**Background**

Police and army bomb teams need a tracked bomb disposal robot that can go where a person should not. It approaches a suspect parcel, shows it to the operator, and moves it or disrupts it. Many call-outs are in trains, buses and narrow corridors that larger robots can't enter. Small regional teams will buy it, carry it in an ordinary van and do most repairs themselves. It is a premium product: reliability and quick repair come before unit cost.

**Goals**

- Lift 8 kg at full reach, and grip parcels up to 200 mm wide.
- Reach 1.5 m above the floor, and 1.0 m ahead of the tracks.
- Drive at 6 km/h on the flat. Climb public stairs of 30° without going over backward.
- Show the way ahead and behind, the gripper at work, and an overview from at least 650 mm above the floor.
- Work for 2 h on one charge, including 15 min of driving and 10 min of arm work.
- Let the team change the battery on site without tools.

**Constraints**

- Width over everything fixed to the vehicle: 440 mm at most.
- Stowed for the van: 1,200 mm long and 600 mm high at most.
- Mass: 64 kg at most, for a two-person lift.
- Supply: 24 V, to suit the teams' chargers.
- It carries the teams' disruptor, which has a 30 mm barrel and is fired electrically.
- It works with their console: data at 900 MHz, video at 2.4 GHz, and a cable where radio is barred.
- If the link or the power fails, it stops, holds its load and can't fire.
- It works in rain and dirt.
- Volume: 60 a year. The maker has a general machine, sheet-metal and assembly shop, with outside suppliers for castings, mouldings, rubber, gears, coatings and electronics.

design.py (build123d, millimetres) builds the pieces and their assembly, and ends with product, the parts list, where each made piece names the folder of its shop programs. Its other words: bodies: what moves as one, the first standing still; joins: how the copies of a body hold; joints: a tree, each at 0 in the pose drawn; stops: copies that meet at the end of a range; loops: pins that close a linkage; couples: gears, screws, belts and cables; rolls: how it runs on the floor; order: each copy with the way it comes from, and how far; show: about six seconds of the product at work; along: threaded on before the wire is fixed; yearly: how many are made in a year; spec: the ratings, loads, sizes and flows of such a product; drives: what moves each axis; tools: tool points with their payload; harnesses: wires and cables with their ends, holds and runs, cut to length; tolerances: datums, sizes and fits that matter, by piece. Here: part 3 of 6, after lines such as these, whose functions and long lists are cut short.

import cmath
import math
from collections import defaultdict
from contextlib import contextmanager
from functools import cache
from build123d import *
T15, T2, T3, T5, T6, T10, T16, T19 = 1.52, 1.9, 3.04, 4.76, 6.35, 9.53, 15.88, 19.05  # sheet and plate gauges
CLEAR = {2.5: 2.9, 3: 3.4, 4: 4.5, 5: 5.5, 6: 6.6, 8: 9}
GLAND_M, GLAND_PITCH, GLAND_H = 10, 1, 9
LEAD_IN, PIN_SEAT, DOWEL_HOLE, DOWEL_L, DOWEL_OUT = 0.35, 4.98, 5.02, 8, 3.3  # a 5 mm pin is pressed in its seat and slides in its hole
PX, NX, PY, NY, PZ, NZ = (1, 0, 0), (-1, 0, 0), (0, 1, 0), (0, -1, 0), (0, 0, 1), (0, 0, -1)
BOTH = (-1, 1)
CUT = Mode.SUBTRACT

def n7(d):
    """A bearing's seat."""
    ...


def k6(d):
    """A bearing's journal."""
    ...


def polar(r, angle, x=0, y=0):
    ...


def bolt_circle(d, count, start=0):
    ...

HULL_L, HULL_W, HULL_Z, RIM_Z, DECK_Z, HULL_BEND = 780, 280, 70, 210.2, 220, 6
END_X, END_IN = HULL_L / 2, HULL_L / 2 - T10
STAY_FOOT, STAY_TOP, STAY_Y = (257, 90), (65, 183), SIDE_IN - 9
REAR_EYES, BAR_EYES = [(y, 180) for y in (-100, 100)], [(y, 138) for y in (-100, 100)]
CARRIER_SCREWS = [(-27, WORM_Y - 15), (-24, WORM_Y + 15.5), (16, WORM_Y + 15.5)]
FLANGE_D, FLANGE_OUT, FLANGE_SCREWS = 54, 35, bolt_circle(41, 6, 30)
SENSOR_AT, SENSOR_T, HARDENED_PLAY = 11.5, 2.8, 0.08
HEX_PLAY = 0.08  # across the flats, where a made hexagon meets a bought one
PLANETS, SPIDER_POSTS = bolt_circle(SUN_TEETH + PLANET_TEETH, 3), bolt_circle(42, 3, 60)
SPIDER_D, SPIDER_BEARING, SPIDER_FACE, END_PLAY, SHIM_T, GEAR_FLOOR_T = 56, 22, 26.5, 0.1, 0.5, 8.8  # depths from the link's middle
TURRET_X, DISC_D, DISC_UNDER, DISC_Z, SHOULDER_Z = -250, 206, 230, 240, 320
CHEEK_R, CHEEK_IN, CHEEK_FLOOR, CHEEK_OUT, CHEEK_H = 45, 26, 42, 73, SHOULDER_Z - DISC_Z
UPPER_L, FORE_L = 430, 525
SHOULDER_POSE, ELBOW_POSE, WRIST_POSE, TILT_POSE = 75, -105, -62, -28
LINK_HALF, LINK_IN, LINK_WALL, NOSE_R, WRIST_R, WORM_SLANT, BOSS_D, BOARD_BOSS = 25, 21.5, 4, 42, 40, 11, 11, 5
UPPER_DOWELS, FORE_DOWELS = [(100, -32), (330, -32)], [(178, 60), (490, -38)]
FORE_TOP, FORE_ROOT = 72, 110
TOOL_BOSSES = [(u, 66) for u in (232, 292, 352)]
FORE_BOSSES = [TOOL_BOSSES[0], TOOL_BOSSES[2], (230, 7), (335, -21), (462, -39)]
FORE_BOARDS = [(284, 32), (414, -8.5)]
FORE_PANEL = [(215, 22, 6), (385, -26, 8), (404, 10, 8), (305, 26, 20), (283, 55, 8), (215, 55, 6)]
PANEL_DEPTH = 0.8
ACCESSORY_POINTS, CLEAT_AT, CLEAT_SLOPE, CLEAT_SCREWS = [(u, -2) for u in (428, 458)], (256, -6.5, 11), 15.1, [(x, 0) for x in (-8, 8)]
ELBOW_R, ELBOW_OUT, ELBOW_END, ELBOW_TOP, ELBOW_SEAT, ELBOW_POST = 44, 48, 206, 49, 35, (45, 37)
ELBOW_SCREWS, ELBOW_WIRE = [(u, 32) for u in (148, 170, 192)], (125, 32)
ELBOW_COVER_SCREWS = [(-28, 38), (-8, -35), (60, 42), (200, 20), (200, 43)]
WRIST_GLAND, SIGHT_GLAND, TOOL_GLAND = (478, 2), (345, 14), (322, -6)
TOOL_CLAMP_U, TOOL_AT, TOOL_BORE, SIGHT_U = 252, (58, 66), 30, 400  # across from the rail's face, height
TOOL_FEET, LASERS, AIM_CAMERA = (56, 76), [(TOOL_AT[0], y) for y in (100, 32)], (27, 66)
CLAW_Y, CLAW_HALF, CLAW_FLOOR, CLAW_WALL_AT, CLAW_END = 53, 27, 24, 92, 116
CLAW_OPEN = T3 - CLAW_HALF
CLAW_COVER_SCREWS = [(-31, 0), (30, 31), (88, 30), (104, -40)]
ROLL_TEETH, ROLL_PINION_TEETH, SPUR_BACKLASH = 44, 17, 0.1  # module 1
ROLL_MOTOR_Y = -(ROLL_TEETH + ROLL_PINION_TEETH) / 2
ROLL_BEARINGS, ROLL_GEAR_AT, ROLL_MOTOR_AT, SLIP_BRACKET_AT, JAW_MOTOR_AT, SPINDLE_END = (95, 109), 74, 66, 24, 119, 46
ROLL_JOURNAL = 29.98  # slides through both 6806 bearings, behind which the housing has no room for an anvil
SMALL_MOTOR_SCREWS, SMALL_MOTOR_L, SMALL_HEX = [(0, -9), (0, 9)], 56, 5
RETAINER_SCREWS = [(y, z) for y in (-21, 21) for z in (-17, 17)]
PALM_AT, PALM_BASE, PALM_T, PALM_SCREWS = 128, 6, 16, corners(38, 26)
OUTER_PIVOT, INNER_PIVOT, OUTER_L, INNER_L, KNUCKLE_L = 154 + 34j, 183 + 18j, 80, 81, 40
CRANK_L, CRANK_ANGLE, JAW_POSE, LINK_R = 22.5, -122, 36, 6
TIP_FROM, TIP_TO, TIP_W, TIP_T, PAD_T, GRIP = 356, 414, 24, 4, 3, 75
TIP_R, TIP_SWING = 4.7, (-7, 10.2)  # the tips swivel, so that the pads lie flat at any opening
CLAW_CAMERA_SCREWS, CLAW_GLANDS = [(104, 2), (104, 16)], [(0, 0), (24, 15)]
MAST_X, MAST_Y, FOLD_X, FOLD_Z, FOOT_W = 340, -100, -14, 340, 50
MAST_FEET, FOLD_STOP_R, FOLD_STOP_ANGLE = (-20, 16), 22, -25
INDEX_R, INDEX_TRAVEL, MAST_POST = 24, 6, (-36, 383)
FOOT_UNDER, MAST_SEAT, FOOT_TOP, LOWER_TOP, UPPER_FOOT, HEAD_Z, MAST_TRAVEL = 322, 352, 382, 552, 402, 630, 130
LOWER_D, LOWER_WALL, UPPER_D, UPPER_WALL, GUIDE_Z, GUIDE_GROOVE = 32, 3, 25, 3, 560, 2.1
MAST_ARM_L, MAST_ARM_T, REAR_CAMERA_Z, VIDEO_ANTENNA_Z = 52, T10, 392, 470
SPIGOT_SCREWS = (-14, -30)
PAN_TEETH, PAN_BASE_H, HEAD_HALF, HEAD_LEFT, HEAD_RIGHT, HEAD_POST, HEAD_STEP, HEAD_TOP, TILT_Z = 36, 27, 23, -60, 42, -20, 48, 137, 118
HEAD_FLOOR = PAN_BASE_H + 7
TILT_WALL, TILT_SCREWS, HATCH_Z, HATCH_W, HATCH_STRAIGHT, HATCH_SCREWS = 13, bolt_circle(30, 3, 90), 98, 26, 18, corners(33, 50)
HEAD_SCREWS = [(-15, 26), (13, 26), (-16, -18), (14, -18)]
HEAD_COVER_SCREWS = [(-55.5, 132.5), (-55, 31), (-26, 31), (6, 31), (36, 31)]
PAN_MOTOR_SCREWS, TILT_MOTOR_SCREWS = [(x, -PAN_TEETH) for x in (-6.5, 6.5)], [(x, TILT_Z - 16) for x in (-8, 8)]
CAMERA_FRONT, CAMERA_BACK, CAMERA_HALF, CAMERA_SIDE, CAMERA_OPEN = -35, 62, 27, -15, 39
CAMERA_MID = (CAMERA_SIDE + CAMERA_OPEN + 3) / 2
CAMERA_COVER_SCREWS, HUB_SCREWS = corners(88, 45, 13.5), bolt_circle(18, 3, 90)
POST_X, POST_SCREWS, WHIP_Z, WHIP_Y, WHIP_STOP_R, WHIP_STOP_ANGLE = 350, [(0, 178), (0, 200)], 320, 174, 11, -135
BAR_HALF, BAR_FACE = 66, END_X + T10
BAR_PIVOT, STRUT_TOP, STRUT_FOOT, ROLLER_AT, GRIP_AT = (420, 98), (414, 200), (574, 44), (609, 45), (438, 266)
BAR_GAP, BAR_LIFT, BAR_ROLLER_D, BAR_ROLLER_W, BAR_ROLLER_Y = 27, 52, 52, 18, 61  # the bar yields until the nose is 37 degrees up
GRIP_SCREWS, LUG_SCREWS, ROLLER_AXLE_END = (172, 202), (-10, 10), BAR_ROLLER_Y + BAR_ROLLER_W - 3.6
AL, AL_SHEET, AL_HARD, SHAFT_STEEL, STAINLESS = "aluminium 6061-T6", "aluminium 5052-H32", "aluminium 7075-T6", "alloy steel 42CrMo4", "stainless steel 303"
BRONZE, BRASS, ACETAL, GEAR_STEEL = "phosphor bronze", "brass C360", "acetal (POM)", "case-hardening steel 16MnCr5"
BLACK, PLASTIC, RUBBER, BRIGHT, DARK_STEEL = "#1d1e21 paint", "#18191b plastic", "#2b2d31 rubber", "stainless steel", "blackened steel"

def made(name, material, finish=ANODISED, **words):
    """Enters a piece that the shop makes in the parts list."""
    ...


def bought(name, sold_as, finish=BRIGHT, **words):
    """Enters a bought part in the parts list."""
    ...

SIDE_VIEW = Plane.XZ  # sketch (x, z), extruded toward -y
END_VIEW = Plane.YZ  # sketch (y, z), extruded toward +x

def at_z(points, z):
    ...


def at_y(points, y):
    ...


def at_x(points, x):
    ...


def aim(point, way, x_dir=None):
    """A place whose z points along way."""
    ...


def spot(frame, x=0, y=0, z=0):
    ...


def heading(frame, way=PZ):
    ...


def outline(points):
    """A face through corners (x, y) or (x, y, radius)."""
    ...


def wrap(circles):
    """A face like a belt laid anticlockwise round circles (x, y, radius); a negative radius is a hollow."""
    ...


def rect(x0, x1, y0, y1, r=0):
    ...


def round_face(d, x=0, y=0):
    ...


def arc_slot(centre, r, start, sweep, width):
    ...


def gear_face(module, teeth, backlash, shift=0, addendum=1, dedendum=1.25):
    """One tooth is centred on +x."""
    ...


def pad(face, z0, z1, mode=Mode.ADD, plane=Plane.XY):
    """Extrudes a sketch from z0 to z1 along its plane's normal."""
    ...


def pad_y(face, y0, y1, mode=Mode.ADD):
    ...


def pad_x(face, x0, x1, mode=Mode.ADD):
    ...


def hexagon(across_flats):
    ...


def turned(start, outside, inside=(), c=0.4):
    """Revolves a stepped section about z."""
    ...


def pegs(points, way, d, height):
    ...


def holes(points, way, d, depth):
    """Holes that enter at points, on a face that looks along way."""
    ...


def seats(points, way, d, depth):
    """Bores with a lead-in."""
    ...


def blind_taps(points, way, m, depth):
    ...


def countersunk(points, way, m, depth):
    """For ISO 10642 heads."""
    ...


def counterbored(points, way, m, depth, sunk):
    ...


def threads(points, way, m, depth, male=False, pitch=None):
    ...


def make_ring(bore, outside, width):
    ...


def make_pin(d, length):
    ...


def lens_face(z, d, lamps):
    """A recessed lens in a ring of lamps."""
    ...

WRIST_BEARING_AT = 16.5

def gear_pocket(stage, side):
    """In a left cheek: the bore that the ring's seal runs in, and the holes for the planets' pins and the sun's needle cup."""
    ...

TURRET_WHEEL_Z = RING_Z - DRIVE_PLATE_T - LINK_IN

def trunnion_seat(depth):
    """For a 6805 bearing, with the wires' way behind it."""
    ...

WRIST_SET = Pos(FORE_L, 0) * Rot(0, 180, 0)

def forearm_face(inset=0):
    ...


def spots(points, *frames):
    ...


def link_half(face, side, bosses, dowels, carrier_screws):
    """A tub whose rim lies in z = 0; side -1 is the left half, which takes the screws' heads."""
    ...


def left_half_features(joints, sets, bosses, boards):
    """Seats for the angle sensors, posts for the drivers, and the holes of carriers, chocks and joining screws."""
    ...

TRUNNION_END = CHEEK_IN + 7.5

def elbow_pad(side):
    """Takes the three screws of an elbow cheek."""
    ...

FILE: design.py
@made("Forearm left", AL)
def make_forearm_left():
    tub = link_half(forearm_face, -1, FORE_BOSSES, FORE_DOWELS, spots(CARRIER_SCREWS, WRIST_SET))
    with BuildPart() as half:
        add(tub)
        left_half_features(["wrist"], [WRIST_SET], FORE_BOSSES, FORE_BOARDS)
        holes([(FORE_L, 0, -SENSOR_AT)], PZ, n7(47), 12)  # seat of the 6005 bearing
        holes([(FORE_L, 0, -LINK_HALF)], NZ, 40, 2)
        pad(outline(FORE_PANEL), -LINK_HALF, PANEL_DEPTH - LINK_HALF, CUT)
        pegs(at_z(ACCESSORY_POINTS, -LINK_IN), PZ, BOSS_D, 3)
        holes(at_z(ACCESSORY_POINTS, -LINK_HALF), NZ, 4, 7)
        countersunk(at_z(ACCESSORY_POINTS, -LINK_HALF), NZ, 4, 3)
        elbow_pad(-1)
    return half.part


CLEAT = aim(CLEAT_AT, (*polar(1, -90 - CLEAT_SLOPE), 0), (*polar(1, -CLEAT_SLOPE), 0))


@made("Forearm right", AL)
def make_forearm_right():
    tub = link_half(forearm_face, 1, FORE_BOSSES + TOOL_BOSSES[1:2], FORE_DOWELS, spots(CARRIER_SCREWS, WRIST_SET))
    with BuildPart() as half:
        add(tub)
        elbow_pad(1)
        pegs([(FORE_L, 0, LINK_IN)], NZ, 42, LINK_IN - WRIST_BEARING_AT)
        seats([(FORE_L, 0, WRIST_BEARING_AT)], NZ, n7(32), 7)  # seat of the 6804 bearing
        holes([(FORE_L, 0, LINK_HALF)], PZ, 27, 2)
        holes([(*ELBOW_WIRE, LINK_HALF)], PZ, 17, LINK_HALF - LINK_IN)
        blind_taps(at_z(FORE_BOSSES, 0), NZ, 4, 11)
        holes(at_z(TOOL_BOSSES, LINK_HALF), PZ, 4, LINK_HALF)
        holes(at_z([WRIST_GLAND, SIGHT_GLAND, TOOL_GLAND], LINK_HALF), PZ, GLAND_M, LINK_HALF - LINK_IN)
        holes([spot(CLEAT, x, y, 0.1) for x, y in CLEAT_SCREWS], heading(CLEAT), 3, LINK_WALL + 1)
    return half.part


@bought("Lead cleat", "stainless horn cleat, 60 long", grams=14, material="stainless steel")
def make_lead_cleat():  # the firing lead is wound on it
    with BuildPart() as cleat:
        pad_y(outline([(-13, 0), (13, 0), (13, 7, 2), (30, 10, 1), (30, 13, 1), (13, 12), (-13, 12), (-30, 13, 1), (-30, 10, 1), (-13, 7, 2)]), -4, 4)
        holes(at_z(CLEAT_SCREWS, 0), NZ, CLEAR[3], 12)
    return cleat.part


POST_RELIEF_D = 3.9


@made("Cable post", AL, threads=threads([(0, 0, -9)], NZ, 5, 7, male=True))
def make_cable_post():  # keeps a trailing lead or tether off the joints
    with BuildPart() as post:
        turned(-9, [(5, 0), (9, 60)], c=0.6)
        pad((round_face(6) - round_face(POST_RELIEF_D)).face(), -2, 0, CUT)  # thread relief
    return post.part


def elbow_face():
    """Cranked, so that the forearm folds flat over the upper arm."""
    return wrap([(0, 0, ELBOW_R), (142, -46, -60), (ELBOW_END - 4, 18, 4), (ELBOW_END - 4, ELBOW_TOP - 4, 4), (-28, ELBOW_TOP - 10, 10)])


def elbow_cheek(side):
    out, span = (0, 0, side), lambda a, b: sorted((side * a, side * b))
    with BuildPart() as cheek:
        pad(elbow_face(), *span(LINK_HALF, ELBOW_OUT))
        pad(rect(-60, FORE_ROOT - 2, -60, 60), *span(LINK_HALF, CHEEK_IN), CUT)  # clears the upper arm
        counterbored(at_z(ELBOW_SCREWS, side * ELBOW_OUT), out, 6, ELBOW_OUT - LINK_HALF, ELBOW_OUT - ELBOW_SEAT)
        blind_taps(at_z(ELBOW_COVER_SCREWS, side * ELBOW_OUT), out, 3, 6.9)
    return cheek.part


@made("Left elbow cheek", AL)
def make_left_elbow_cheek():
    body = elbow_cheek(-1)
    with BuildPart() as cheek:
        add(body)
        gear_pocket("elbow", -1)
        countersunk(at_z(SPIDER_POSTS, -ELBOW_OUT), NZ, 6, GEAR_FLOOR_T)
        pad(outline([(46, -17, 6), (132, 20, 6), (132, 36, 6), (46, 36, 6)]), -ELBOW_OUT, -CHEEK_IN - 4, CUT)  # lightening
    return cheek.part


@made("Right elbow cheek", AL)
def make_right_elbow_cheek():
    body = elbow_cheek(1)
    with BuildPart() as cheek:
        add(body)
        trunnion_seat(ELBOW_OUT - CHEEK_IN)
        pad(wrap([(0, 0, 20), (*ELBOW_WIRE, 11)]), TRUNNION_END + 1.5, ELBOW_OUT, CUT)  # wire way
        pad(wrap([(44, 11, 15), (*ELBOW_WIRE, 10)]), CHEEK_IN + 3, ELBOW_OUT, CUT)
        holes([(*ELBOW_WIRE, LINK_HALF)], NZ, 17, 5)
        blind_taps(at_y([ELBOW_POST], ELBOW_TOP), PY, 5, 10)
    return cheek.part


@made("Elbow cover", AL_SHEET)
def make_elbow_cover():
    with BuildPart() as cover:
        pad(elbow_face(), 0, T2)
        holes(at_z(ELBOW_COVER_SCREWS, 0), NZ, CLEAR[3], T2)
    return cover.part


def tool_feet():
    return [(u, v) for u in (TOOL_CLAMP_U + T19 / 2, SIGHT_U + T10 / 2) for v in TOOL_FEET]


@made("Tool rail", AL)
def make_tool_rail():
    with BuildPart() as rail:
        pad(outline([(150, 53, 3), (212, 53, 4), (216, 46, 4), (440, 46, 4), (440, 114, 6), (232, 88, 20), (150, 62, 3)]), 0, T10)
        pad(outline([(305, 78, 4), (388, 78, 4), (388, 98, 4), (305, 88, 4)]), 0, T10, CUT)
        holes(at_z(TOOL_BOSSES, T10), PZ, CLEAR[4], T10)
        countersunk(at_z(tool_feet(), 0), NZ, 5, T10)
    return rail.part


@made("Tool clamp", AL)
def make_tool_clamp():
    x, y = TOOL_AT
    with BuildPart() as clamp:
        pad(outline([(0, y - 17), (x - 24, y - 17, 6), (x - 12, y - 23, 12), (x + 14, y - 23, 14), (x + 23, y - 11, 5), (x + 40, y - 11, 3),
                     (x + 40, y + 11, 3), (x + 23, y + 11, 5), (x + 14, y + 23, 14), (x - 12, y + 23, 12), (x - 24, y + 17, 6), (0, y + 17)]), 0, T19)
        holes([(x, y, 0)], NZ, TOOL_BORE, T19)  # takes a disruptor's barrel
        pad(rect(x, x + 41, y - 2.5, y + 2.5), 0, T19, CUT)
        holes([(x + 32, y + 11, T19 / 2)], PY, CLEAR[6], 9)
        holes([(x + 32, y - 11, T19 / 2)], NY, 6, 9)
        blind_taps([(0, v, T19 / 2) for v in TOOL_FEET], NX, 5, 12)
    return clamp.part


@made("Sight bracket", AL)
def make_sight_bracket():
    (x, top), (_, low) = LASERS
    notch = TOOL_AT[0] - TOOL_BORE / 2 - 2.5  # the barrel passes between the lasers
    with BuildPart() as bracket:
        pad(outline([(0, 48), (24, 46, 10), (x - 10, low - 14, 10), (x + 14, low - 14, 13), (x + 14, low + 14, 13), (notch, low + 16, 8),
                     (notch, top - 16, 8), (x + 14, top - 14, 13), (x + 14, top + 14, 13), (x - 10, top + 14, 10), (24, 86, 10), (0, 84)]), 0, T10)
        holes(at_z([*LASERS, AIM_CAMERA], 0), NZ, 16, T10)  # M16 x 1
        blind_taps([(0, v, T10 / 2) for v in TOOL_FEET], NX, 5, 12)
    return bracket.part


def sight(d, length):
    with BuildPart() as barrel:
        turned(-14, [(16, 0), (23, 4), (d, length)], c=0.8)
        holes([(0, 0, length)], PZ, d / 2, 2)
    return barrel.part


SIGHT_THREAD = threads([(0, 0, 0)], PZ, 16, 14, True, 1)
bought("Aiming laser", "sealed aiming laser M16, 9 to 30 V, 1 mW", BLACK, grams=35, material="aluminium", threads=SIGHT_THREAD)(lambda: sight(17, 52))
bought("Aiming camera", "sealed bullet camera M16, 9 to 30 V 1 W", BLACK, grams=45, material="aluminium", threads=SIGHT_THREAD)(lambda: sight(21, 36))


# ================================================================ claw; round pieces have z along the claw
def claw_face():
    return wrap([(0, 0, 34), (8, -34, 16), (CLAW_END - 3, -47, 3), (CLAW_END - 3, 31, 3)])


BRACKET_T = T6
ROLL_BRACKET_FEET = [(ROLL_MOTOR_AT + BRACKET_T / 2, ROLL_MOTOR_Y + y) for y in (-7, 7)]
SLIP_BRACKET_FEET = [(SLIP_BRACKET_AT + 12 + BRACKET_T / 2, y) for y in (-5, 5)]


@made("Claw housing", AL)
def make_claw_housing():
    room = wrap([(0, 0, 28), (8, -34, 12), (CLAW_WALL_AT - 6, -40, 6), (CLAW_WALL_AT - 6, 16, 6), (CLAW_WALL_AT - 15, 22, 6)])
    recess = FLANGE_OUT - CHEEK_IN
    with BuildPart() as housing:
        pad(claw_face(), CLAW_OPEN, CLAW_HALF)
        pad(room, CLAW_OPEN, CLAW_HALF - recess - 7, CUT)
        pad(rect(31, CLAW_WALL_AT, -46, 21.5, 6), CLAW_OPEN, CLAW_FLOOR, CUT)
        pad(rect(60, CLAW_WALL_AT, -46, 28, 6), CLAW_OPEN, CLAW_FLOOR, CUT)
        pad(rect(8, 50, -45, -22, 6), CLAW_OPEN, 14, CUT)  # room for the roll motor
        seats([(0, 0, CLAW_HALF)], PZ, FLANGE_D, recess)
        countersunk(at_z(FLANGE_SCREWS, CLAW_HALF - recess - 7), NZ, 6, 7)
        seats([(CLAW_END, 0, 0)], PX, n7(42), CLAW_END - ROLL_BEARINGS[0])  # for both 6806 bearings
        holes([(CLAW_END, 0, 0)], PX, 38, CLAW_END - CLAW_WALL_AT)
        blind_taps(at_x(RETAINER_SCREWS, CLAW_END), PX, 3, 6)
        blind_taps(at_z(CLAW_COVER_SCREWS, CLAW_OPEN), NZ, 3, 6.5)
        countersunk(at_z(ROLL_BRACKET_FEET + SLIP_BRACKET_FEET, CLAW_HALF), PZ, 3, CLAW_HALF - CLAW_FLOOR)
    return housing.part


@made("Claw cover", AL_SHEET)
def make_claw_cover():
    with BuildPart() as cover:
        pad(claw_face(), 0, T3)
        holes(at_z(CLAW_COVER_SCREWS, 0), NZ, CLEAR[3], T3)
        holes(at_z(CLAW_GLANDS, 0), NZ, GLAND_M, T3)
        countersunk(at_z(CLAW_CAMERA_SCREWS, T3), PZ, 3, T3)
    return cover.part


@bought("Claw camera", "sealed colour camera with LED lamp, 9 to 30 V 3 W", BLACK, grams=130, material="aluminium",
        threads=threads(at_z(CLAW_CAMERA_SCREWS, -CLAW_HALF), PZ, 3, 7))
def make_claw_camera():
    with BuildPart() as camera:
        pad_x(rect(4, 56, -76, -39, 7), 95, 140)
        pad(rect(96, 113, -3, 21, 2), -43, -CLAW_HALF)
        pegs([(140, 42, -56)], PX, 20, 4)  # the lens looks over the finger
        pegs([(140, 19, -56)], PX, 15, 3)
        holes([(144, 42, -56)], PX, 12, 2)
        holes(at_z(CLAW_CAMERA_SCREWS, -CLAW_HALF), PZ, 3, 7)
    return camera.part


SMALL_MOTOR = "DC motor 24 V 20 W with 25 mm planetary gearbox 150:1, 4.5 Nm, 40 rpm"
JAW_MOTOR = "DC motor 24 V 25 W with 25 mm planetary gearbox 75:1, 4.5 Nm for seconds, 130 rpm"


def gearmotor_25():
    with BuildPart() as motor:
        turned(-SMALL_MOTOR_L, [(24, -28), (25, 0)])
        holes([(0, 0, 0)], PZ, 7.1, 12)
        holes(at_z(SMALL_MOTOR_SCREWS, 0), PZ, 3, 7)
    return motor.part


SMALL_MOTOR_THREADS = threads(at_z(SMALL_MOTOR_SCREWS, 0), PZ, 3, 7)
bought("Roll motor", SMALL_MOTOR, grams=130, material="steel", threads=SMALL_MOTOR_THREADS)(gearmotor_25)
bought("Jaw motor", JAW_MOTOR, grams=130, material="steel", threads=SMALL_MOTOR_THREADS)(gearmotor_25)


@bought("Roll motor shaft", SMALL_MOTOR, grams=9, material="steel")
def make_roll_motor_shaft():
    with BuildPart() as shaft:
        turned(-12, [(7, ROLL_GEAR_AT - ROLL_MOTOR_AT)], c=0.3)
        pad(rect(-2.5, 2.5, -2.5, 2.5, 1), 0, 23)
    return shaft.part

@bought("Jaw motor shaft", JAW_MOTOR, grams=6, material="steel")
def make_jaw_motor_shaft():
    with BuildPart() as shaft:
        pegs([(0, 0, -12)], PZ, 7, 15)
        pad(hexagon(SMALL_HEX), 3, 11.5)
    return shaft.part


@made("Roll motor bracket", AL, "aluminium")
def make_roll_motor_bracket():
    with BuildPart() as bracket:
        pad(outline([(-12, -14, 5), (12, -14, 5), (12, CLAW_FLOOR), (-12, CLAW_FLOOR)]), 0, BRACKET_T)
        holes([(0, 0, 0)], NZ, 7.5, BRACKET_T)
        countersunk(at_z(SMALL_MOTOR_SCREWS, BRACKET_T), PZ, 3, BRACKET_T)
        blind_taps([(y - ROLL_MOTOR_Y, CLAW_FLOOR, BRACKET_T / 2) for _, y in ROLL_BRACKET_FEET], PY, 3, 6.5)
    return bracket.part


@made("Slip ring bracket", AL, "aluminium")
def make_slip_ring_bracket():
    with BuildPart() as bracket:
        pad(outline([(-10, -11, 6), (10, -11, 6), (10, CLAW_FLOOR), (-10, CLAW_FLOOR)]), 0, BRACKET_T)
        holes([(0, -11, BRACKET_T / 2)], NY, 3, 8)
        holes([(0, 0, 0)], NZ, 12.5, BRACKET_T)
        blind_taps([(y, CLAW_FLOOR, BRACKET_T / 2) for _, y in SLIP_BRACKET_FEET], PY, 3, 6.5)
    return bracket.part


SLIP_RING, SLIP_L, SLIP_NOSE = "capsule slip ring 12.4 mm, 8 ways, 2 A", 19, 8


@bought("Slip ring", SLIP_RING, PLASTIC, grams=8, material="PC")
def make_slip_ring():
    with BuildPart() as case:
        pegs([(0, 0, 0)], PZ, 12.4, SLIP_L)
        holes([(0, 0, SLIP_L)], PZ, 7, 12)
    return case.part


@bought("Slip ring rotor", SLIP_RING, PLASTIC, grams=3, material="PC")
def make_slip_ring_rotor():
    with BuildPart() as rotor:
        pegs([(0, 0, SLIP_L - 12)], PZ, 6.9, 12 + SLIP_NOSE)
    return rotor.part


@made("Roll spindle", AL_HARD)
def make_roll_spindle():
    with BuildPart() as spindle:
        turned(SPINDLE_END, [(29.5, ROLL_GEAR_AT - 2), (ROLL_JOURNAL, CLAW_END), (33.6, CLAW_END + 4), (55, PALM_AT)],
               [(25.2, JAW_MOTOR_AT + 2), (27, PALM_AT)], c=0.3)
        turned(JAW_MOTOR_AT, [(28, JAW_MOTOR_AT + 4)], [(7.5, JAW_MOTOR_AT + 4)], c=0)  # the web that carries the jaw motor
        countersunk(at_z(SMALL_MOTOR_SCREWS, JAW_MOTOR_AT + 4), PZ, 3, 4)
        holes(at_z(PALM_SCREWS, PALM_AT), PZ, 5, 8)
        holes([(0, -15.1, ROLL_GEAR_AT + SPUR_GEARS["roll gear"][-1])], NY, 4.1, 3)  # the gear's set screw keys in here
    return spindle.part


@made("Spindle plug", AL, "aluminium")
def make_spindle_plug():  # drives the slip ring's rotor
    with BuildPart() as plug:
        turned(SPINDLE_END - 2, [(29, SPINDLE_END), (25.27, SPINDLE_END + 4)], [(7, SPINDLE_END + 4)], c=0.3)
    return plug.part


@made("Roll spacer", AL, "aluminium")
def make_roll_spacer():
    with BuildPart() as spacer:
        turned(ROLL_BEARINGS[0] + 7, [(41.9, ROLL_BEARINGS[1])], [(37, ROLL_BEARINGS[1])], c=0.3)
    return spacer.part


@made("Bearing retainer", AL_SHEET)
def make_bearing_retainer():
    with BuildPart() as retainer:
        pad(rect(-27, 27, -23.5, 23.5, 5), 0, T3)
        holes([(0, 0, 0)], NZ, 37, T3)
        countersunk(at_z(RETAINER_SCREWS, T3), PZ, 3, T3)
    return retainer.part


SPUR_GEARS = {  # teeth, z of the teeth, start, outside steps, bore, z of the set screw
    "roll gear": (ROLL_TEETH, (0, 8), 0, [(ROLL_TEETH + 2, 8), (40, 16), (33.6, ROLL_BEARINGS[0] - ROLL_GEAR_AT)], 30.05, 12),
    "roll pinion": (ROLL_PINION_TEETH, (0, 8), 0, [(ROLL_PINION_TEETH + 2, 8), (14, 15)], 5, 11.5),
    "mast gear": (PAN_TEETH, (14, 20), 13, [(19.6, 14), (PAN_TEETH + 2, 20)], 16.95, None),
    "pan pinion": (PAN_TEETH, (14, 20), 14, [(PAN_TEETH + 2, 20), (12, 26)], 4.02, 23)}


def spur_blank(name):
    _, _, start, steps, bore, set_screw = SPUR_GEARS[name]
    with BuildPart() as blank:
        turned(start, steps, [(bore, steps[-1][1])], c=0.3)
        if set_screw:
            holes([(steps[1][0] / 2, 0, set_screw)], PX, 4 if bore > 20 else 3, steps[1][0] / 2)
    return blank.part


def spur_gear(name):
    teeth, (z0, z1), *_ = SPUR_GEARS[name]
    blank, gaps = spur_blank(name), (round_face(teeth + 6) - gear_face(1, teeth, SPUR_BACKLASH)).face()
    with BuildPart() as gear:
        add(blank)
        pad(gaps, z0, z1, CUT)
    return gear.part


@made("Roll gear", SHAFT_STEEL, DARK_STEEL)
def make_roll_gear():
    return spur_gear("roll gear")


@made("Roll pinion", SHAFT_STEEL, DARK_STEEL)
def make_roll_pinion():
    gear, half = spur_gear("roll pinion"), (5 + HARDENED_PLAY) / 2
    with BuildPart() as pinion:
        add(gear)
        pad(rect(-half, half, -half, half), 0, 15, CUT)  # for the gearbox's square shaft
    return pinion.part


def xy(point):
    return point.real, point.imag


def either_side(point):
    return [(point.real, side * point.imag) for side in BOTH]


OUTER_KNUCKLE = OUTER_PIVOT + cmath.rect(OUTER_L, math.radians(JAW_POSE))
DIAGONAL = OUTER_KNUCKLE - INNER_PIVOT
INNER_POSE = math.degrees(cmath.phase(DIAGONAL) - math.acos((INNER_L ** 2 + abs(DIAGONAL) ** 2 - KNUCKLE_L ** 2) / (2 * INNER_L * abs(DIAGONAL))))
INNER_KNUCKLE = INNER_PIVOT + cmath.rect(INNER_L, math.radians(INNER_POSE))
CRANK_PIN = OUTER_PIVOT + cmath.rect(CRANK_L, math.radians(JAW_POSE + CRANK_ANGLE))
WINDOW_END, NUT_HALF, NUT_FRONT, PALM_END, PIN_HOLE = 178, 22, 7.5, 191, 5.1


@made("Palm", AL_HARD)
def make_palm():
    """x along the claw, y across the jaws."""
    base = PALM_AT + PALM_BASE
    half = [(base, 27), (143, 27, 5), (147, 41, 5), (162, 41, 6), (PALM_END, 22, 8)]
    with BuildPart() as palm:
        pad_x(rect(-27, 27, -25.5, 25.5), PALM_AT, base)
        pad(outline([(x, -y, *r) for x, y, *r in half] + half[::-1]), -PALM_T / 2, PALM_T / 2)
        pad(rect(base, WINDOW_END, -NUT_HALF - 0.1, NUT_HALF + 0.1, 5), -PALM_T, PALM_T, CUT)  # guides the nut
        holes(at_z(either_side(OUTER_PIVOT) + either_side(INNER_PIVOT), PALM_T / 2), PZ, PIN_HOLE, PALM_T)
        holes([(PALM_AT, 0, 0)], NX, 10.2, PALM_BASE)
        holes([(PALM_END, 0, 0)], PX, 7.1, PALM_END - WINDOW_END)
        countersunk([(base, y, z) for z, y in PALM_SCREWS], PX, 5, PALM_BASE)
    return palm.part


JAW_COLLAR = (JAW_MOTOR_AT + 5, PALM_AT - 1.1)


@made("Jaw screw", STAINLESS, BRIGHT, threads=threads([(0, 0, WINDOW_END - 0.5)], PZ, 10, 42, male=True))
def make_jaw_screw():
    with BuildPart() as screw:
        turned(JAW_COLLAR[0], [(18, JAW_COLLAR[1]), (10, WINDOW_END - 0.5), (7, WINDOW_END + 7)], c=0.3)
        holes([(0, 0, JAW_COLLAR[0])], NZ, 5, 9)
        pad(hexagon(SMALL_HEX + HEX_PLAY), JAW_COLLAR[0], JAW_COLLAR[0] + 7, CUT)
    return screw.part


bought("Thrust washer", "PTFE-lined bronze thrust washer 10 x 18 x 1", "bronze", grams=1.5, material="bronze")(lambda: make_ring(10.2, 18, 1))


@made("Jaw nut", BRONZE, "bronze", threads=threads([(NUT_FRONT, 0, 0)], PX, 10, NUT_FRONT + 6))
def make_jaw_nut():
    h = PALM_T / 2 - 0.2
    with BuildPart() as nut:
        pad(outline([(-6, -NUT_HALF, 3.2), (NUT_FRONT, -NUT_HALF, 4), (NUT_FRONT, NUT_HALF, 4), (-6, NUT_HALF, 3.2)]), -h, h)  # the front prongs carry the grip
        for side in BOTH:
            pad(rect(-PIN_HOLE / 2, PIN_HOLE / 2, *sorted((side * 8.7, side * 30)), PIN_HOLE / 2), -h, h, CUT)
        holes([(NUT_FRONT, 0, 0)], PX, 10, NUT_FRONT + 6)
    return nut.part


@made("Crank link", AL_HARD)
def make_crank_link():
    crank = polar(CRANK_L, CRANK_ANGLE)
    with BuildPart() as link:
        pad(wrap([(*crank, LINK_R), (*polar(14.5, CRANK_ANGLE / 2), -5), (OUTER_L, 0, LINK_R), (0, 0, 9)]), 0, T5)
        holes(at_z([crank, (0, 0), (OUTER_L, 0)], 0), NZ, PIN_SEAT, T5)
    return link.part


@made("Guide link", AL_HARD)
def make_guide_link():
    with BuildPart() as link:
        pad(wrap([(0, 0, LINK_R), (INNER_L, 0, LINK_R)]), 0, T5)
        holes(at_z([(0, 0), (INNER_L, 0)], 0), NZ, PIN_SEAT, T5)
    return link.part


bought("Claw pin", "hardened stainless dowel pin ISO 8734 C1, 5 m6 x 26", grams=4, material="stainless steel 420")(lambda: make_pin(5.01, 26))
TIP_BACK = GRIP + PAD_T + TIP_T
TIP_PIVOT = complex((TIP_FROM + TIP_TO) / 2, TIP_BACK + TIP_R)


@made("Finger", AL_HARD)
def make_finger():
    (cx, cy), (dx, dy), (px, py) = xy(OUTER_KNUCKLE), xy(INNER_KNUCKLE), xy(TIP_PIVOT)
    flat = lambda swing, along: xy(TIP_PIVOT + complex(along, 0.03 - TIP_R) * cmath.rect(1, math.radians(swing)))  # the tip's back stops on two flats
    ridge = flat(TIP_SWING[0], TIP_R * math.tan(math.radians(TIP_SWING[1] - TIP_SWING[0]) / 2))
    with BuildPart() as finger:
        pad(outline([(cx - 17, cy + 7, 6), (dx - 2, dy - 8, 7), (dx + 34, GRIP + 3, 30), (*flat(TIP_SWING[0], -36), 20), (*ridge, TIP_R),
                     (*flat(TIP_SWING[1], 9), 1), (px + 9, py + 5, 4), (cx + 30, py + 3, 100)]), 0, T16)
        holes(at_z([(cx, cy), (dx, dy), (px, py)], 0), NZ, PIN_HOLE, T16)
    return finger.part


@made("Fingertip", BRASS, "brass")
def make_fingertip():
    """z counts from the pad's back."""
    x, z = TIP_PIVOT.real, TIP_T + TIP_R
    with BuildPart() as tip:
        pad(rect(TIP_FROM, TIP_TO, -TIP_W / 2, TIP_W / 2, 4), 0, TIP_T)
        for side in BOTH:
            pad(rect(x - 9, x + 9, *sorted((side * (T16 / 2 + 0.15), side * TIP_W / 2))), TIP_T, z + 5)
        holes([(x, TIP_W / 2, z)], PY, PIN_SEAT, TIP_W)
    return tip.part


@made("Finger pad", "rubber NR", RUBBER)
def make_finger_pad():
    with BuildPart() as lining:
        pad(rect(TIP_FROM, TIP_TO, -TIP_W / 2, TIP_W / 2, 4), 0, PAD_T)
    return lining.part


# ================================================================ mast; x counts from its axis, z from the floor
FOLD_STOP = polar(FOLD_STOP_R, FOLD_STOP_ANGLE, FOLD_X, FOLD_Z)


INDEX_HOLES = [polar(INDEX_R, angle, FOLD_X, FOLD_Z) for angle in (90, 0)]  # upright and folded


def mast_plate(pivot_hole, top):
    with BuildPart() as plate:
        pad(outline([(-32, DECK_Z), (28, DECK_Z), (28, 270, 40), (22, 300, 40), *top]), 0, T10)
        holes([(FOLD_X, FOLD_Z, 0)], NZ, pivot_hole, T10)
        blind_taps([(x, DECK_Z, T10 / 2) for x in MAST_FEET], NY, 5, 12)
    return plate.part


@made("Mast plate", AL)
def make_mast_plate():
    blank = mast_plate(8.1, [(22, 374, 8), (-28, 374, 8)])
    with BuildPart() as plate:
        add(blank)
        pad(arc_slot((FOLD_X, FOLD_Z), FOLD_STOP_R, FOLD_STOP_ANGLE + 1.3, 87.4, 9.5), 0, T10, CUT)  # its ends stop the mast
    return plate.part


@made("Tapped mast plate", AL)
def make_tapped_mast_plate():  # the knob draws it against the foot
    x, z = MAST_POST
    blank = mast_plate(8, [(22, z, 8), (x - 8, z, 2), (x - 8, z - 18, 8), (-29, FOLD_Z - 4, 20)])
    with BuildPart() as plate:
        add(blank)
        holes([(*INDEX_HOLES[0], 0)], NZ, 12, T10)
        blind_taps([(x, z, T10 / 2)], PY, 5, 10)
    return plate.part


PLUNGER = "spring-loaded indexing plunger M12 x 1, pin 6"


@bought("Plunger body", PLUNGER, DARK_STEEL, grams=16, material="steel", threads=threads([(0, 0, 0)], PZ, 12, 9, True, 1))
def make_plunger_body():
    with BuildPart() as body:
        turned(-9, [(12, 0), (13, 18)], [(6.05, -3), (9.1, 3 + INDEX_TRAVEL), (8.4, 16), (6.05, 18)], c=0)
        pad((hexagon(14) - round_face(12)).face(), 0, 5)
    return body.part


@bought("Plunger pin", PLUNGER, PLASTIC, grams=14, material="steel")
def make_plunger_pin():
    with BuildPart() as pin:
        turned(0.5 - T10 - INDEX_TRAVEL, [(5.98, -3), (9, 3), (5.98, 18.5), (13, 26), (25, 34)], c=0.5)
    return pin.part


@made("Mast foot", AL)
def make_mast_foot():
    with BuildPart() as foot:
        pad_y(outline([(-26, FOOT_UNDER, 10), (22, FOOT_UNDER, 4), (22, FOOT_TOP), (-26, FOOT_TOP)]), -FOOT_W / 2, FOOT_W / 2)
        holes([(0, 0, FOOT_TOP)], PZ, LOWER_D + 0.2, FOOT_TOP - MAST_SEAT)
        holes([(0, 0, MAST_SEAT)], PZ, GLAND_M, MAST_SEAT - FOOT_UNDER)  # cable way
        holes([(FOLD_X, FOOT_W / 2, FOLD_Z)], PY, 8.1, FOOT_W)
        blind_taps(at_y([FOLD_STOP], FOOT_W / 2), PY, 5, 10)
        holes(at_y(INDEX_HOLES, -FOOT_W / 2), NY, 6.1, INDEX_TRAVEL)
        holes([(22, 0, 368)], PX, 6, 8)
    return foot.part


def star_knob(m, length, d):
    with BuildPart() as knob:
        turned(-length, [(m, 0), (2 * m + 2, 10), (d, 20)], c=0.6)
        holes(at_z(bolt_circle(1.2 * d, 6), 20), PZ, 0.4 * d, 10)
    return knob.part


for name, m, length, d in (("Mast knob", 8, 70, 40), ("Clamp knob", 6, 20, 28), ("Collar knob", 6, 10, 28)):
    bought(name, f"star knob DIN 6336, {d} across, stud M{m} x {length}", PLASTIC, grams=12 + length // 2, material="steel",
           threads=threads([(0, 0, -length)], NZ, m, min(length, 20), male=True))(lambda sizes=(m, length, d): star_knob(*sizes))


def lock_nut(m, across_flats, height, collar):
    with BuildPart() as nut:
        pad(hexagon(across_flats), 0, height)
        pegs([(0, 0, height)], PZ, 0.9 * across_flats, collar)
        holes([(0, 0, 0)], NZ, m, height + collar)
    return nut.part


bought("Lock nut M6", "ISO7040 M6")(lambda: lock_nut(6, 10, 5.2, 1.8))


@made("Lower mast tube", AL)
def make_lower_mast_tube():
    with BuildPart() as tube:
        turned(MAST_SEAT, [(LOWER_D, LOWER_TOP)], [(LOWER_D - 2 * LOWER_WALL, LOWER_TOP)], c=0)
    return tube.part


UPPER_TOP = HEAD_Z - 6


@made("Upper mast tube", AL)
def make_upper_mast_tube():
    with BuildPart() as tube:
        turned(UPPER_FOOT, [(UPPER_D, UPPER_TOP)], [(UPPER_D - 2 * UPPER_WALL, UPPER_TOP)], c=0)
        pad_y(rect(-2.6, 2.6, GUIDE_Z - MAST_TRAVEL - 2.5, GUIDE_Z + 2.5, 2.6), UPPER_D / 2 - GUIDE_GROOVE, UPPER_D, CUT)  # blind groove for the guide screw
        holes([(-UPPER_D / 2, 0, HEAD_Z + z) for z in SPIGOT_SCREWS], NX, CLEAR[4], 4)
    return tube.part


@made("Mast collar", AL)
def make_mast_collar():
    with BuildPart() as collar:
        turned(LOWER_TOP - 16, [(41, GUIDE_Z + 8)], [(LOWER_D + 0.2, LOWER_TOP), (UPPER_D + 0.2, GUIDE_Z + 8)], c=0.8)
        holes([(20.5, 0, GUIDE_Z)], PX, 6, 12)
        holes([(0, 20.5, GUIDE_Z)], PY, 5, 12)
        holes([(-20.5, 0, LOWER_TOP - 8)], NX, 4, 8)
    return collar.part


@made("Mast arm", AL)
def make_mast_arm():
    with BuildPart() as arm:
        pad(outline([(-24, -24, 20), (16, -24, 20), (MAST_ARM_L + 12, -11, 8), (MAST_ARM_L + 12, 11, 8), (16, 24, 20), (-24, 24, 20)]), 0, MAST_ARM_T)
        holes([(0, 0, 0)], NZ, LOWER_D + 0.3, MAST_ARM_T)
        holes([(MAST_ARM_L, 0, 0)], NZ, GLAND_M, MAST_ARM_T)
        holes([(-24, 0, MAST_ARM_T / 2)], NX, 4, 10)
    return arm.part


STUD_THREAD = threads([(0, 0, 0)], PZ, GLAND_M, 12, True, GLAND_PITCH)


@bought("Rear camera", "sealed colour drive camera with infrared ring, 12 V 2 W, on an M10 stud", PLASTIC, grams=110, material="aluminium", threads=STUD_THREAD)
def make_rear_camera():
    with BuildPart() as barrel:
        turned(-22, [(44, 24)], c=2)
        holes([(0, 0, 24)], PZ, 38, 4)
        lens_face(20, 42, 14)
    with BuildPart() as camera:
        turned(-12, [(GLAND_M, 0), (20, 14)])
        add(Pos(2, 0, 33) * Rot(0, 110, 0) * barrel.part)
    return camera.part


@bought("Video antenna", "stub antenna 2.4 GHz, M10 stud with SMA socket", PLASTIC, grams=50, material="ABS", threads=STUD_THREAD)
def make_video_antenna():
    with BuildPart() as antenna:
        turned(-12, [(GLAND_M, 0), (26, 62)], c=1)
    return antenna.part


@bought("Whip antenna", "spring-base whip antenna 900 MHz, M10 stud with SMA socket", PLASTIC, grams=120, material="steel",
        threads=threads([(0, 0, 0)], PZ, GLAND_M, 25, True, GLAND_PITCH))
def make_whip_antenna():
    with BuildPart() as antenna:
        turned(-25, [(GLAND_M, 0), (20, 22), (17, 72), (27, 84), (12, 104), (8, 228)], c=1)
    return antenna.part


@made("Antenna post", AL)
def make_antenna_post():
    with BuildPart() as post:
        pad(outline([(-13, 168, 4), (13, 168, 4), (20, WHIP_Z + 21, 12), (-20, WHIP_Z + 21, 12)]), 0, T5)  # thin, to clear the track
        holes(at_z(POST_SCREWS, 0), NZ, CLEAR[4], T5)
        holes([(0, WHIP_Z, 0)], NZ, 6.3, T5)
        pad(arc_slot((0, WHIP_Z), WHIP_STOP_R, WHIP_STOP_ANGLE + 1.3, 87.4, 6), 0, T5, CUT)  # its ends stop the antenna
    return post.part


@made("Antenna block", AL)
def make_antenna_block():
    inner = HULL_W / 2 + T5 - WHIP_Y
    with BuildPart() as block:
        pad(outline([(-12, inner), (12, inner), (12, 12, 6), (-12, 12, 6)]), -12, 12)
        holes([(0, 0, 12)], PZ, GLAND_M, 24)
        blind_taps([(0, inner, 0)], NY, 6, 17)
        blind_taps(at_y([polar(WHIP_STOP_R, WHIP_STOP_ANGLE)], inner), NY, 3, 9)
    return block.part


# ================================================================ pan and tilt head; z counts from the pan base's underside
@made("Pan spigot", AL_HARD)
def make_pan_spigot():
    with BuildPart() as spigot:
        turned(-38, [(UPPER_D - 2 * UPPER_WALL - 0.1, -6), (28, -1), (19.6, 0), (k6(17), 22)], [(8.5, 22 - SLIP_L), (12.5, 22)], c=0.3)
        holes([(UPPER_WALL - UPPER_D / 2, 0, z) for z in SPIGOT_SCREWS], NX, 4, 8)
    return spigot.part


@made("Mast gear", BRASS, "brass")
def make_mast_gear():
    return spur_gear("mast gear")


@made("Pan pinion", STAINLESS, BRIGHT)
def make_pan_pinion():
    return spur_gear("pan pinion")


@made("Pan base", AL)
def make_pan_base():
    with BuildPart() as base:
        pad(rect(-HEAD_HALF, HEAD_HALF, HEAD_LEFT, HEAD_RIGHT, 2), 0, PAN_BASE_H)
        holes([(0, 0, PAN_BASE_H), (0, -PAN_TEETH, PAN_BASE_H)], PZ, PAN_TEETH + 4, PAN_BASE_H - 13)  # gear room
        seats([(0, 0, 13)], PZ, n7(26), 5)  # for both 6803 bearings
        seats([(0, 0, 0)], NZ, n7(26), 5)
        holes([(0, 0, 0)], NZ, 23, 13)
        counterbored(at_z(HEAD_SCREWS, 0), NZ, 3, PAN_BASE_H, 6.5)
    return base.part


HEAD_EDGE = [(HEAD_LEFT, PAN_BASE_H), (HEAD_RIGHT, PAN_BASE_H), (HEAD_RIGHT, HEAD_STEP, 4), (HEAD_POST, HEAD_STEP, 5), (HEAD_POST, HEAD_TOP, 4), (HEAD_LEFT, HEAD_TOP, 4)]
HEAD_OPEN, HEAD_GLAND_Z = HEAD_HALF - T3, 39.5


@made("Head housing", AL)
def make_head_housing():
    room = outline([(HEAD_LEFT + 3, HEAD_FLOOR, 5), (HEAD_RIGHT - 4, HEAD_FLOOR, 5), (HEAD_RIGHT - 4, HEAD_STEP - 2.5, 5), (HEAD_POST - 6, HEAD_STEP - 2.5, 5),
                    (HEAD_POST - 6, 91, 5), (HEAD_POST - TILT_WALL, 97, 5), (HEAD_POST - TILT_WALL, HEAD_TOP - 3, 5), (HEAD_LEFT + 13, HEAD_TOP - 3, 5), (HEAD_LEFT + 3, HEAD_TOP - 13, 5)])
    with BuildPart() as housing:
        pad_x(outline(HEAD_EDGE), -HEAD_OPEN, HEAD_OPEN)
        pad_x(room, -HEAD_OPEN, HEAD_OPEN, CUT)
        pad_y(wrap([(0, HATCH_Z + end * HATCH_STRAIGHT / 2, HATCH_W / 2) for end in BOTH]), HEAD_LEFT, HEAD_LEFT + 4, CUT)  # reaches the tilt motor's tags
        holes([(x, HEAD_LEFT, HATCH_Z + z) for x, z in HATCH_SCREWS], NY, 2.5, 4.5)
        for side in BOTH:
            blind_taps(at_x(HEAD_COVER_SCREWS, side * HEAD_OPEN), (side, 0, 0), 3, 6.5)
        holes(at_z(HEAD_SCREWS, PAN_BASE_H), NZ, 3, HEAD_FLOOR - PAN_BASE_H)
        holes([(0, 0, PAN_BASE_H)], NZ, 7, HEAD_FLOOR - PAN_BASE_H)
        holes([(0, -PAN_TEETH, PAN_BASE_H)], NZ, 5.5, HEAD_FLOOR - PAN_BASE_H)
        countersunk(at_z(PAN_MOTOR_SCREWS, PAN_BASE_H), NZ, 2.5, HEAD_FLOOR - PAN_BASE_H)
        seats([(0, HEAD_POST, TILT_Z)], PY, n7(21), 10)  # for both 6801 bearings
        holes([(0, HEAD_POST, TILT_Z)], PY, 19, TILT_WALL)
        blind_taps([(x, HEAD_POST, TILT_Z + z) for x, z in TILT_SCREWS], PY, 2.5, 7.5)
        countersunk(at_y(TILT_MOTOR_SCREWS, HEAD_POST), PY, 2.5, TILT_WALL)
        holes([(0, HEAD_RIGHT, HEAD_GLAND_Z)], PY, GLAND_M, 9)
    return housing.part


@made("Head cover", AL_SHEET)
def make_head_cover():
    with BuildPart() as cover:
        pad(outline([(y, max(z, PAN_BASE_H + 0.2), *r) for y, z, *r in HEAD_EDGE]), 0, T3)
        holes(at_z(HEAD_COVER_SCREWS, 0), NZ, CLEAR[3], T3)
    return cover.part


@made("Head hatch", AL_SHEET)
def make_head_hatch():
    with BuildPart() as hatch:
        pad(rect(-20, 20, -30, 30, 3), 0, T15)
        holes(at_z(HATCH_SCREWS, 0), NZ, CLEAR[2.5], T15)
    return hatch.part


@made("Tilt retainer", AL_SHEET)
def make_tilt_retainer():
    with BuildPart() as retainer:
        turned(0, [(38, T15)], [(18, T15)], c=0)
        holes(at_z(TILT_SCREWS, T15), PZ, CLEAR[2.5], T15)
    return retainer.part


@bought("Tilt circlip", "circlip DIN 471, 12 x 1, stainless", grams=0.5, material="spring steel", flexible=True)
def make_tilt_circlip():
    with BuildPart() as clip:
        turned(0, [(15.4, 1)], [(11.5, 1)], c=0)
        pad(rect(0, 9, -1, 1), 0, 1, CUT)
    return clip.part


PAN_MOTOR, TILT_MOTOR = "DC motor 24 V 3 W with 18 mm planetary gearbox 300:1, 1 Nm", "DC motor 24 V 3 W with self-locking worm gearbox 300:1, 1 Nm, and end switches"
PAN_MOTOR_L = 36


@bought("Pan motor", PAN_MOTOR, grams=45, material="steel", threads=threads(at_z(PAN_MOTOR_SCREWS, HEAD_FLOOR), NZ, 2.5, 6))
def make_pan_motor():
    with BuildPart() as motor:
        pegs([(0, -PAN_TEETH, HEAD_FLOOR)], PZ, 18, PAN_MOTOR_L)
        holes([(0, -PAN_TEETH, HEAD_FLOOR)], NZ, 4.1, 10)
        holes(at_z(PAN_MOTOR_SCREWS, HEAD_FLOOR), NZ, 2.5, 6)
    return motor.part


@bought("Pan motor shaft", PAN_MOTOR, grams=4, material="steel")
def make_pan_motor_shaft():
    with BuildPart() as shaft:
        turned(15, [(4, HEAD_FLOOR + 10)], c=0.3)
        pad(rect(1.5, 3, -2, 2), 15, 26, CUT)
    return shaft.part


@bought("Tilt motor", TILT_MOTOR, grams=60, material="steel", threads=threads(at_y(TILT_MOTOR_SCREWS, HEAD_POST - TILT_WALL), PY, 2.5, 8))
def make_tilt_motor():
    face = HEAD_POST - TILT_WALL
    with BuildPart() as motor:
        pad_y(rect(-12, 12, TILT_Z - 20, TILT_Z + 10, 3), face - 18, face)
        pegs([(0, face - 9, TILT_Z - 20)], NZ, 16, 20)
        holes([(0, face, TILT_Z)], PY, 7.1, 12)
        holes(at_y(TILT_MOTOR_SCREWS, face), PY, 2.5, 8)
    return motor.part


@bought("Tilt motor shaft", TILT_MOTOR, grams=5, material="steel")
def make_tilt_motor_shaft():
    with BuildPart() as shaft:
        pegs([(0, 0, HEAD_POST - TILT_WALL)], NZ, 7, 12)
        pad(hexagon(SMALL_HEX), HEAD_POST - TILT_WALL, HEAD_POST - TILT_WALL + 5.5)
    return shaft.part


HUB_END, HUB_GROOVE = HEAD_POST - TILT_WALL + 0.4, HEAD_POST - 10


@made("Tilt hub", STAINLESS, BRIGHT)
def make_tilt_hub():
    with BuildPart() as hub:
        turned(HUB_END, [(k6(12), HEAD_POST), (14.6, HEAD_POST + 2), (24, CAMERA_SIDE)], c=0.3)
        pad((round_face(13) - round_face(11.5)).face(), HUB_GROOVE - 1.1, HUB_GROOVE, CUT)  # DIN 471
        pad(hexagon(SMALL_HEX + HEX_PLAY), HUB_END, CAMERA_SIDE, CUT)
        holes(at_z(HUB_SCREWS, CAMERA_SIDE), PZ, 3, 3)
    return hub.part


def camera_face():
    return rect(CAMERA_FRONT, CAMERA_BACK, -CAMERA_HALF, CAMERA_HALF, 3)


CAMERA_LAMPS, CAMERA_LENS_Z = [(CAMERA_MID + y, 13) for y in (-14, 14)], -4


@made("Camera housing", AL)
def make_camera_housing():
    with BuildPart() as housing:
        pad_y(camera_face(), CAMERA_SIDE, CAMERA_OPEN)
        pad_y(rect(CAMERA_FRONT + 3, CAMERA_BACK - 4, 3 - CAMERA_HALF, CAMERA_HALF - 3, 12), CAMERA_SIDE + 3, CAMERA_OPEN, CUT)
        blind_taps(at_y(CAMERA_COVER_SCREWS, CAMERA_OPEN), PY, 3, 6.5)
        countersunk([(x, CAMERA_SIDE + 3, -z) for x, z in HUB_SCREWS], PY, 3, 3)
        holes([(CAMERA_FRONT, CAMERA_MID, CAMERA_LENS_Z)], NX, 24, 6)
        holes(at_x(CAMERA_LAMPS, CAMERA_FRONT), NX, 9, 6)
        countersunk([(25, CAMERA_MID, -CAMERA_HALF)], NZ, 3, 3)
    return housing.part


@made("Camera cover", AL_SHEET)
def make_camera_cover():
    with BuildPart() as cover:
        pad(camera_face(), 0, T3)
        holes(at_z(CAMERA_COVER_SCREWS, 0), NZ, CLEAR[3], T3)
        holes([(0, 0, 0)], NZ, GLAND_M, T3)
    return cover.part


@bought("Zoom camera", "26x zoom colour block camera with two sealed LED lamps, 12 V 6 W", PLASTIC, grams=210, material="aluminium",
        threads=threads([(25, CAMERA_MID, 3 - CAMERA_HALF)], NZ, 3, 7))
def make_zoom_camera():
    with BuildPart() as camera:
        pad_x(rect(CAMERA_MID - 21, CAMERA_MID + 21, 3 - CAMERA_HALF, 20, 2), -20, 38)
        pegs([(-20, CAMERA_MID, CAMERA_LENS_Z)], NX, 23.8, 12.5)
        pegs(at_x(CAMERA_LAMPS, -20), NX, 8.8, 15)
        holes([(CAMERA_FRONT, CAMERA_MID, CAMERA_LENS_Z)], NX, 19, 4)
        holes([(25, CAMERA_MID, 3 - CAMERA_HALF)], NZ, 3, 7)
    return camera.part


bought("Camera window", "coated glass window 23.9 x 2", "glass", grams=2.3, material="glass")(lambda: make_pin(23.9, 2))


# ================================================================ anti-flip bar; all plates but the bar plate are drawn in the side view's x and z
def bar_lug_screws():
    return [(0, z + dz) for z in (BAR_PIVOT[1], STRUT_TOP[1] - 4) for dz in LUG_SCREWS]


@made("Bar plate", AL)
def make_bar_plate():
    half = [(40, 78, 6), (BAR_HALF, 122, 8), (116, 122, 8), (116, 154, 8), (BAR_HALF, 154, 5), (BAR_HALF, 214, 2)]
    with BuildPart() as plate:
        pad(outline(half + [(-y, z, r) for y, z, r in reversed(half)]), 0, T10)
        holes(at_z(BAR_EYES, 0), NZ, CLEAR[8], T10)
        countersunk(at_z(bar_lug_screws(), 0), NZ, 5, T10)
        for side in BOTH:
            blind_taps([(side * BAR_HALF, z, T10 / 2) for z in GRIP_SCREWS], (side, 0, 0), 5, 12)
    return plate.part


@made("Grip cheek", AL)
def make_grip_cheek():
    x = END_X + T10 / 2
    with BuildPart() as cheek:
        pad(wrap([(x + 3, 168, 7.5), (*GRIP_AT, 12), (x + 3, 208, 7.5)]), 0, T6)
        holes([(x, z, 0) for z in GRIP_SCREWS], NZ, CLEAR[5], T6)
        holes([(*GRIP_AT, 0)], NZ, CLEAR[6], T6)
    return cheek.part


@made("Rear grip", AL, "#55585c anodised")
def make_rear_grip():
    with BuildPart() as grip:
        pegs([(0, 0, -BAR_HALF)], PZ, 22, 2 * BAR_HALF)
        for side in BOTH:
            blind_taps([(0, 0, side * BAR_HALF)], (0, 0, side), 6, 13)
    return grip.part


@made("Bar lug", AL)
def make_bar_lug():
    x, z = BAR_PIVOT
    with BuildPart() as lug:
        pad(outline([(BAR_FACE, z - 17), (x + 13, z - 17, 12), (x + 13, z + 17, 12), (BAR_FACE, z + 17)]), 0.2 - BAR_GAP / 2, BAR_GAP / 2 - 0.2)
        holes([(x, z, BAR_GAP / 2)], PZ, 12.1, BAR_GAP)
        blind_taps([(BAR_FACE, z + dz, 0) for dz in LUG_SCREWS], NX, 5, 8)
    return lug.part


@made("Strut lug", AL)
def make_strut_lug():
    x, z = STRUT_TOP
    with BuildPart() as lug:
        pad(outline([(BAR_FACE, z - 20), (x, z - 20, 4), (x + 8, z - 4, 6), (x + 8, z + 12, 8), (BAR_FACE, z + 12)]), 0, T10)
        holes([(x, z, 0)], NZ, 6.1, T10)
        blind_taps([(BAR_FACE, z - 4 + dz, T10 / 2) for dz in LUG_SCREWS], NX, 5, 8)
    return lug.part


@made("Bar blade", AL)
def make_bar_blade():
    heel, toe = (416, 72), (540, 38)
    with BuildPart() as blade:
        pad(wrap([(*BAR_PIVOT, 17), (*heel, 12), (*toe, 10), (*ROLLER_AT, 14), (555, 56, 11), (540, 208, -140)]), 0, T5)
        slope = math.degrees(math.atan2(toe[1] - heel[1], toe[0] - heel[0]))
        holes([(*polar(8 + 15 * k, slope, heel[0] - 3, heel[1] - 12), 0) for k in range(8)], NZ, 8, T5)  # teeth that bite on a stair's nose
        holes(at_z([BAR_PIVOT, STRUT_FOOT], 0), NZ, CLEAR[6], T5)
        holes([(*ROLLER_AT, 0)], NZ, 14, T5)
    return blade.part


@made("Bar pin", STAINLESS, BRIGHT)
def make_bar_pin():
    with BuildPart() as pin:
        turned(-BAR_GAP / 2, [(12, BAR_GAP / 2)])
        holes([(0, 0, BAR_GAP / 2)], PZ, 6, BAR_GAP)
    return pin.part


@made("Roller axle", AL_HARD)
def make_roller_axle():
    end, seat = ROLLER_AXLE_END, BAR_GAP / 2 + T5 + 1
    with BuildPart() as axle:
        turned(-end, [(10, -BAR_ROLLER_Y), (12, -seat), (14.05, -BAR_GAP / 2), (18, BAR_GAP / 2), (14.05, seat), (12, BAR_ROLLER_Y), (10, end)])
        for side in BOTH:
            blind_taps([(0, 0, side * end)], (0, 0, side), 6, 12)
    return axle.part


@made("Bar roller", ACETAL, "#b9bbb6 plastic")
def make_bar_roller():
    with BuildPart() as roller:
        turned(0, [(BAR_ROLLER_D, BAR_ROLLER_W)], c=2)
        holes([(0, 0, BAR_ROLLER_W)], PZ, 24, 4)
        holes([(0, 0, 0)], NZ, 10.2, BAR_ROLLER_W)
    return roller.part


bought("Washer M6", "ISO7089 M6")(lambda: make_ring(6.4, 12, 1.6))
GAS_SPRING = "gas spring 8/18, 200 N, with eye and clevis"
STRUT_L, STRUT_TUBE_L = math.dist(STRUT_TOP, STRUT_FOOT), 118
LIFTED_FOOT = complex(*BAR_PIVOT) + (complex(*STRUT_FOOT) - complex(*BAR_PIVOT)) * cmath.rect(1, math.radians(BAR_LIFT))
STRUT_STROKE = STRUT_L - abs(LIFTED_FOOT - complex(*STRUT_TOP))


@bought("Strut tube", GAS_SPRING, "#55585c paint", grams=110, material="steel")
def make_strut_tube():
    with BuildPart() as tube:
        pegs([(0, 0, 0.2 - BAR_GAP / 2)], PZ, 19, BAR_GAP - 0.4)
        pegs([(0, 0, 0)], PX, 10, 20)
        pegs([(14, 0, 0)], PX, 18, STRUT_TUBE_L - 14)
        holes([(STRUT_TUBE_L - 8, 0, 0)], PX, 15.1, 8 + STRUT_STROKE)
        holes([(STRUT_TUBE_L, 0, 0)], PX, 8.1, 8)
        holes([(0, 0, BAR_GAP / 2)], PZ, 12.1, BAR_GAP)
    return tube.part


@bought("Strut rod", GAS_SPRING, "chrome", grams=60, material="steel")
def make_strut_rod():
    with BuildPart() as rod:
        pegs([(STRUT_TUBE_L - 8, 0, 0)], NX, 15, 8)
        pegs([(STRUT_TUBE_L - 8, 0, 0)], PX, 8, STRUT_L - STRUT_TUBE_L - 12)
        pad(outline([(STRUT_L - 24, -7), (STRUT_L + 7, -7, 7), (STRUT_L + 7, 7, 7), (STRUT_L - 24, 7)]), -9, 9)
        pad(rect(STRUT_L - 18, STRUT_L + 8, -8, 8), -4.9, 4.9, CUT)
        holes([(STRUT_L, 0, 9)], PZ, 6.1, 18)
    return rod.part


# ================================================================ where each copy goes, in the order of assembly
PLACES, BODIES, JOINS, STEPS, NAMED = defaultdict(list), defaultdict(list, hull=[]), [], [[]], {}
JOINTS, STOPS, LOOPS, COUPLES, DRIVES, HOLDS = [], [], [], [], [], {}
SIDE, END, SIDES = Location(SIDE_VIEW), Location(END_VIEW), {"left": -1, "right": 1}
TURRET = Pos(TURRET_X, 0, 0)
TURRET_SET = aim((TURRET_X, 0, TURRET_WHEEL_Z), NZ)
SHOULDER = aim((TURRET_X, 0, SHOULDER_Z), PY)
UPPER = SHOULDER * Rot(0, 0, -SHOULDER_POSE)
FORE = UPPER * Pos(UPPER_L, 0) * Rot(0, 0, ELBOW_POSE)
WRIST = FORE * Pos(FORE_L, 0) * Rot(0, 0, WRIST_POSE)
CLAW = WRIST * Pos(0, 0, -CLAW_Y)
ROLL, JAWS = CLAW * END, CLAW * Rot(90, 0, 0)
RAIL = FORE * Pos(0, 0, LINK_HALF + T10)

SIGHTS = RAIL * aim((SIGHT_U + T10, 0, 0), NX, PZ)
MAST = Pos(MAST_X, MAST_Y, 0)
HEAD = MAST * Pos(0, 0, HEAD_Z)
TILT = HEAD * Pos(0, 0, TILT_Z) * Rot(0, TILT_POSE, 0)
STAYS = {hand: aim((STAY_TOP[0], side * STAY_Y, STAY_TOP[1]), (0, side, 0), (STAY_FOOT[0] - STAY_TOP[0], 0, STAY_FOOT[1] - STAY_TOP[1])) for hand, side in SIDES.items()}
HERE = Location()


def copy_of(piece, body, place):
    PLACES[piece].append(place)
    name = f"{piece}-{len(PLACES[piece])}"
    BODIES[body].append(name)
    return name


def step(names, way, travel, **words):
    STEPS[-1].append({"put": names, **(words or {"from": way, "travel": travel})})


def put(piece, body, place, way=PZ, travel=60, join=None, **words):
    """Fits one copy; way is the side it comes from, in its own axes."""
    name = copy_of(piece, body, place)
    step([name], heading(place, way), travel, **words)
    if join:
        JOINS.append([name, *join])
    return name


def put_unit(fixed, moving, way=PZ, travel=60):
    """Fits the two parts of a bought unit together; each is (piece, body, place)."""
    names = [copy_of(*fixed), copy_of(*moving)]
    step(names, heading(fixed[2], way), travel)
    return names


def bearing(size, place, outer_body, inner_body, way=PZ, travel=60):
    return put_unit((f"Bearing {size} outer", outer_body, place), (f"Bearing {size} inner", inner_body, place), way, travel)


def press(*pairs):
    JOINS.extend([a, b, "press"] for a, b in pairs)
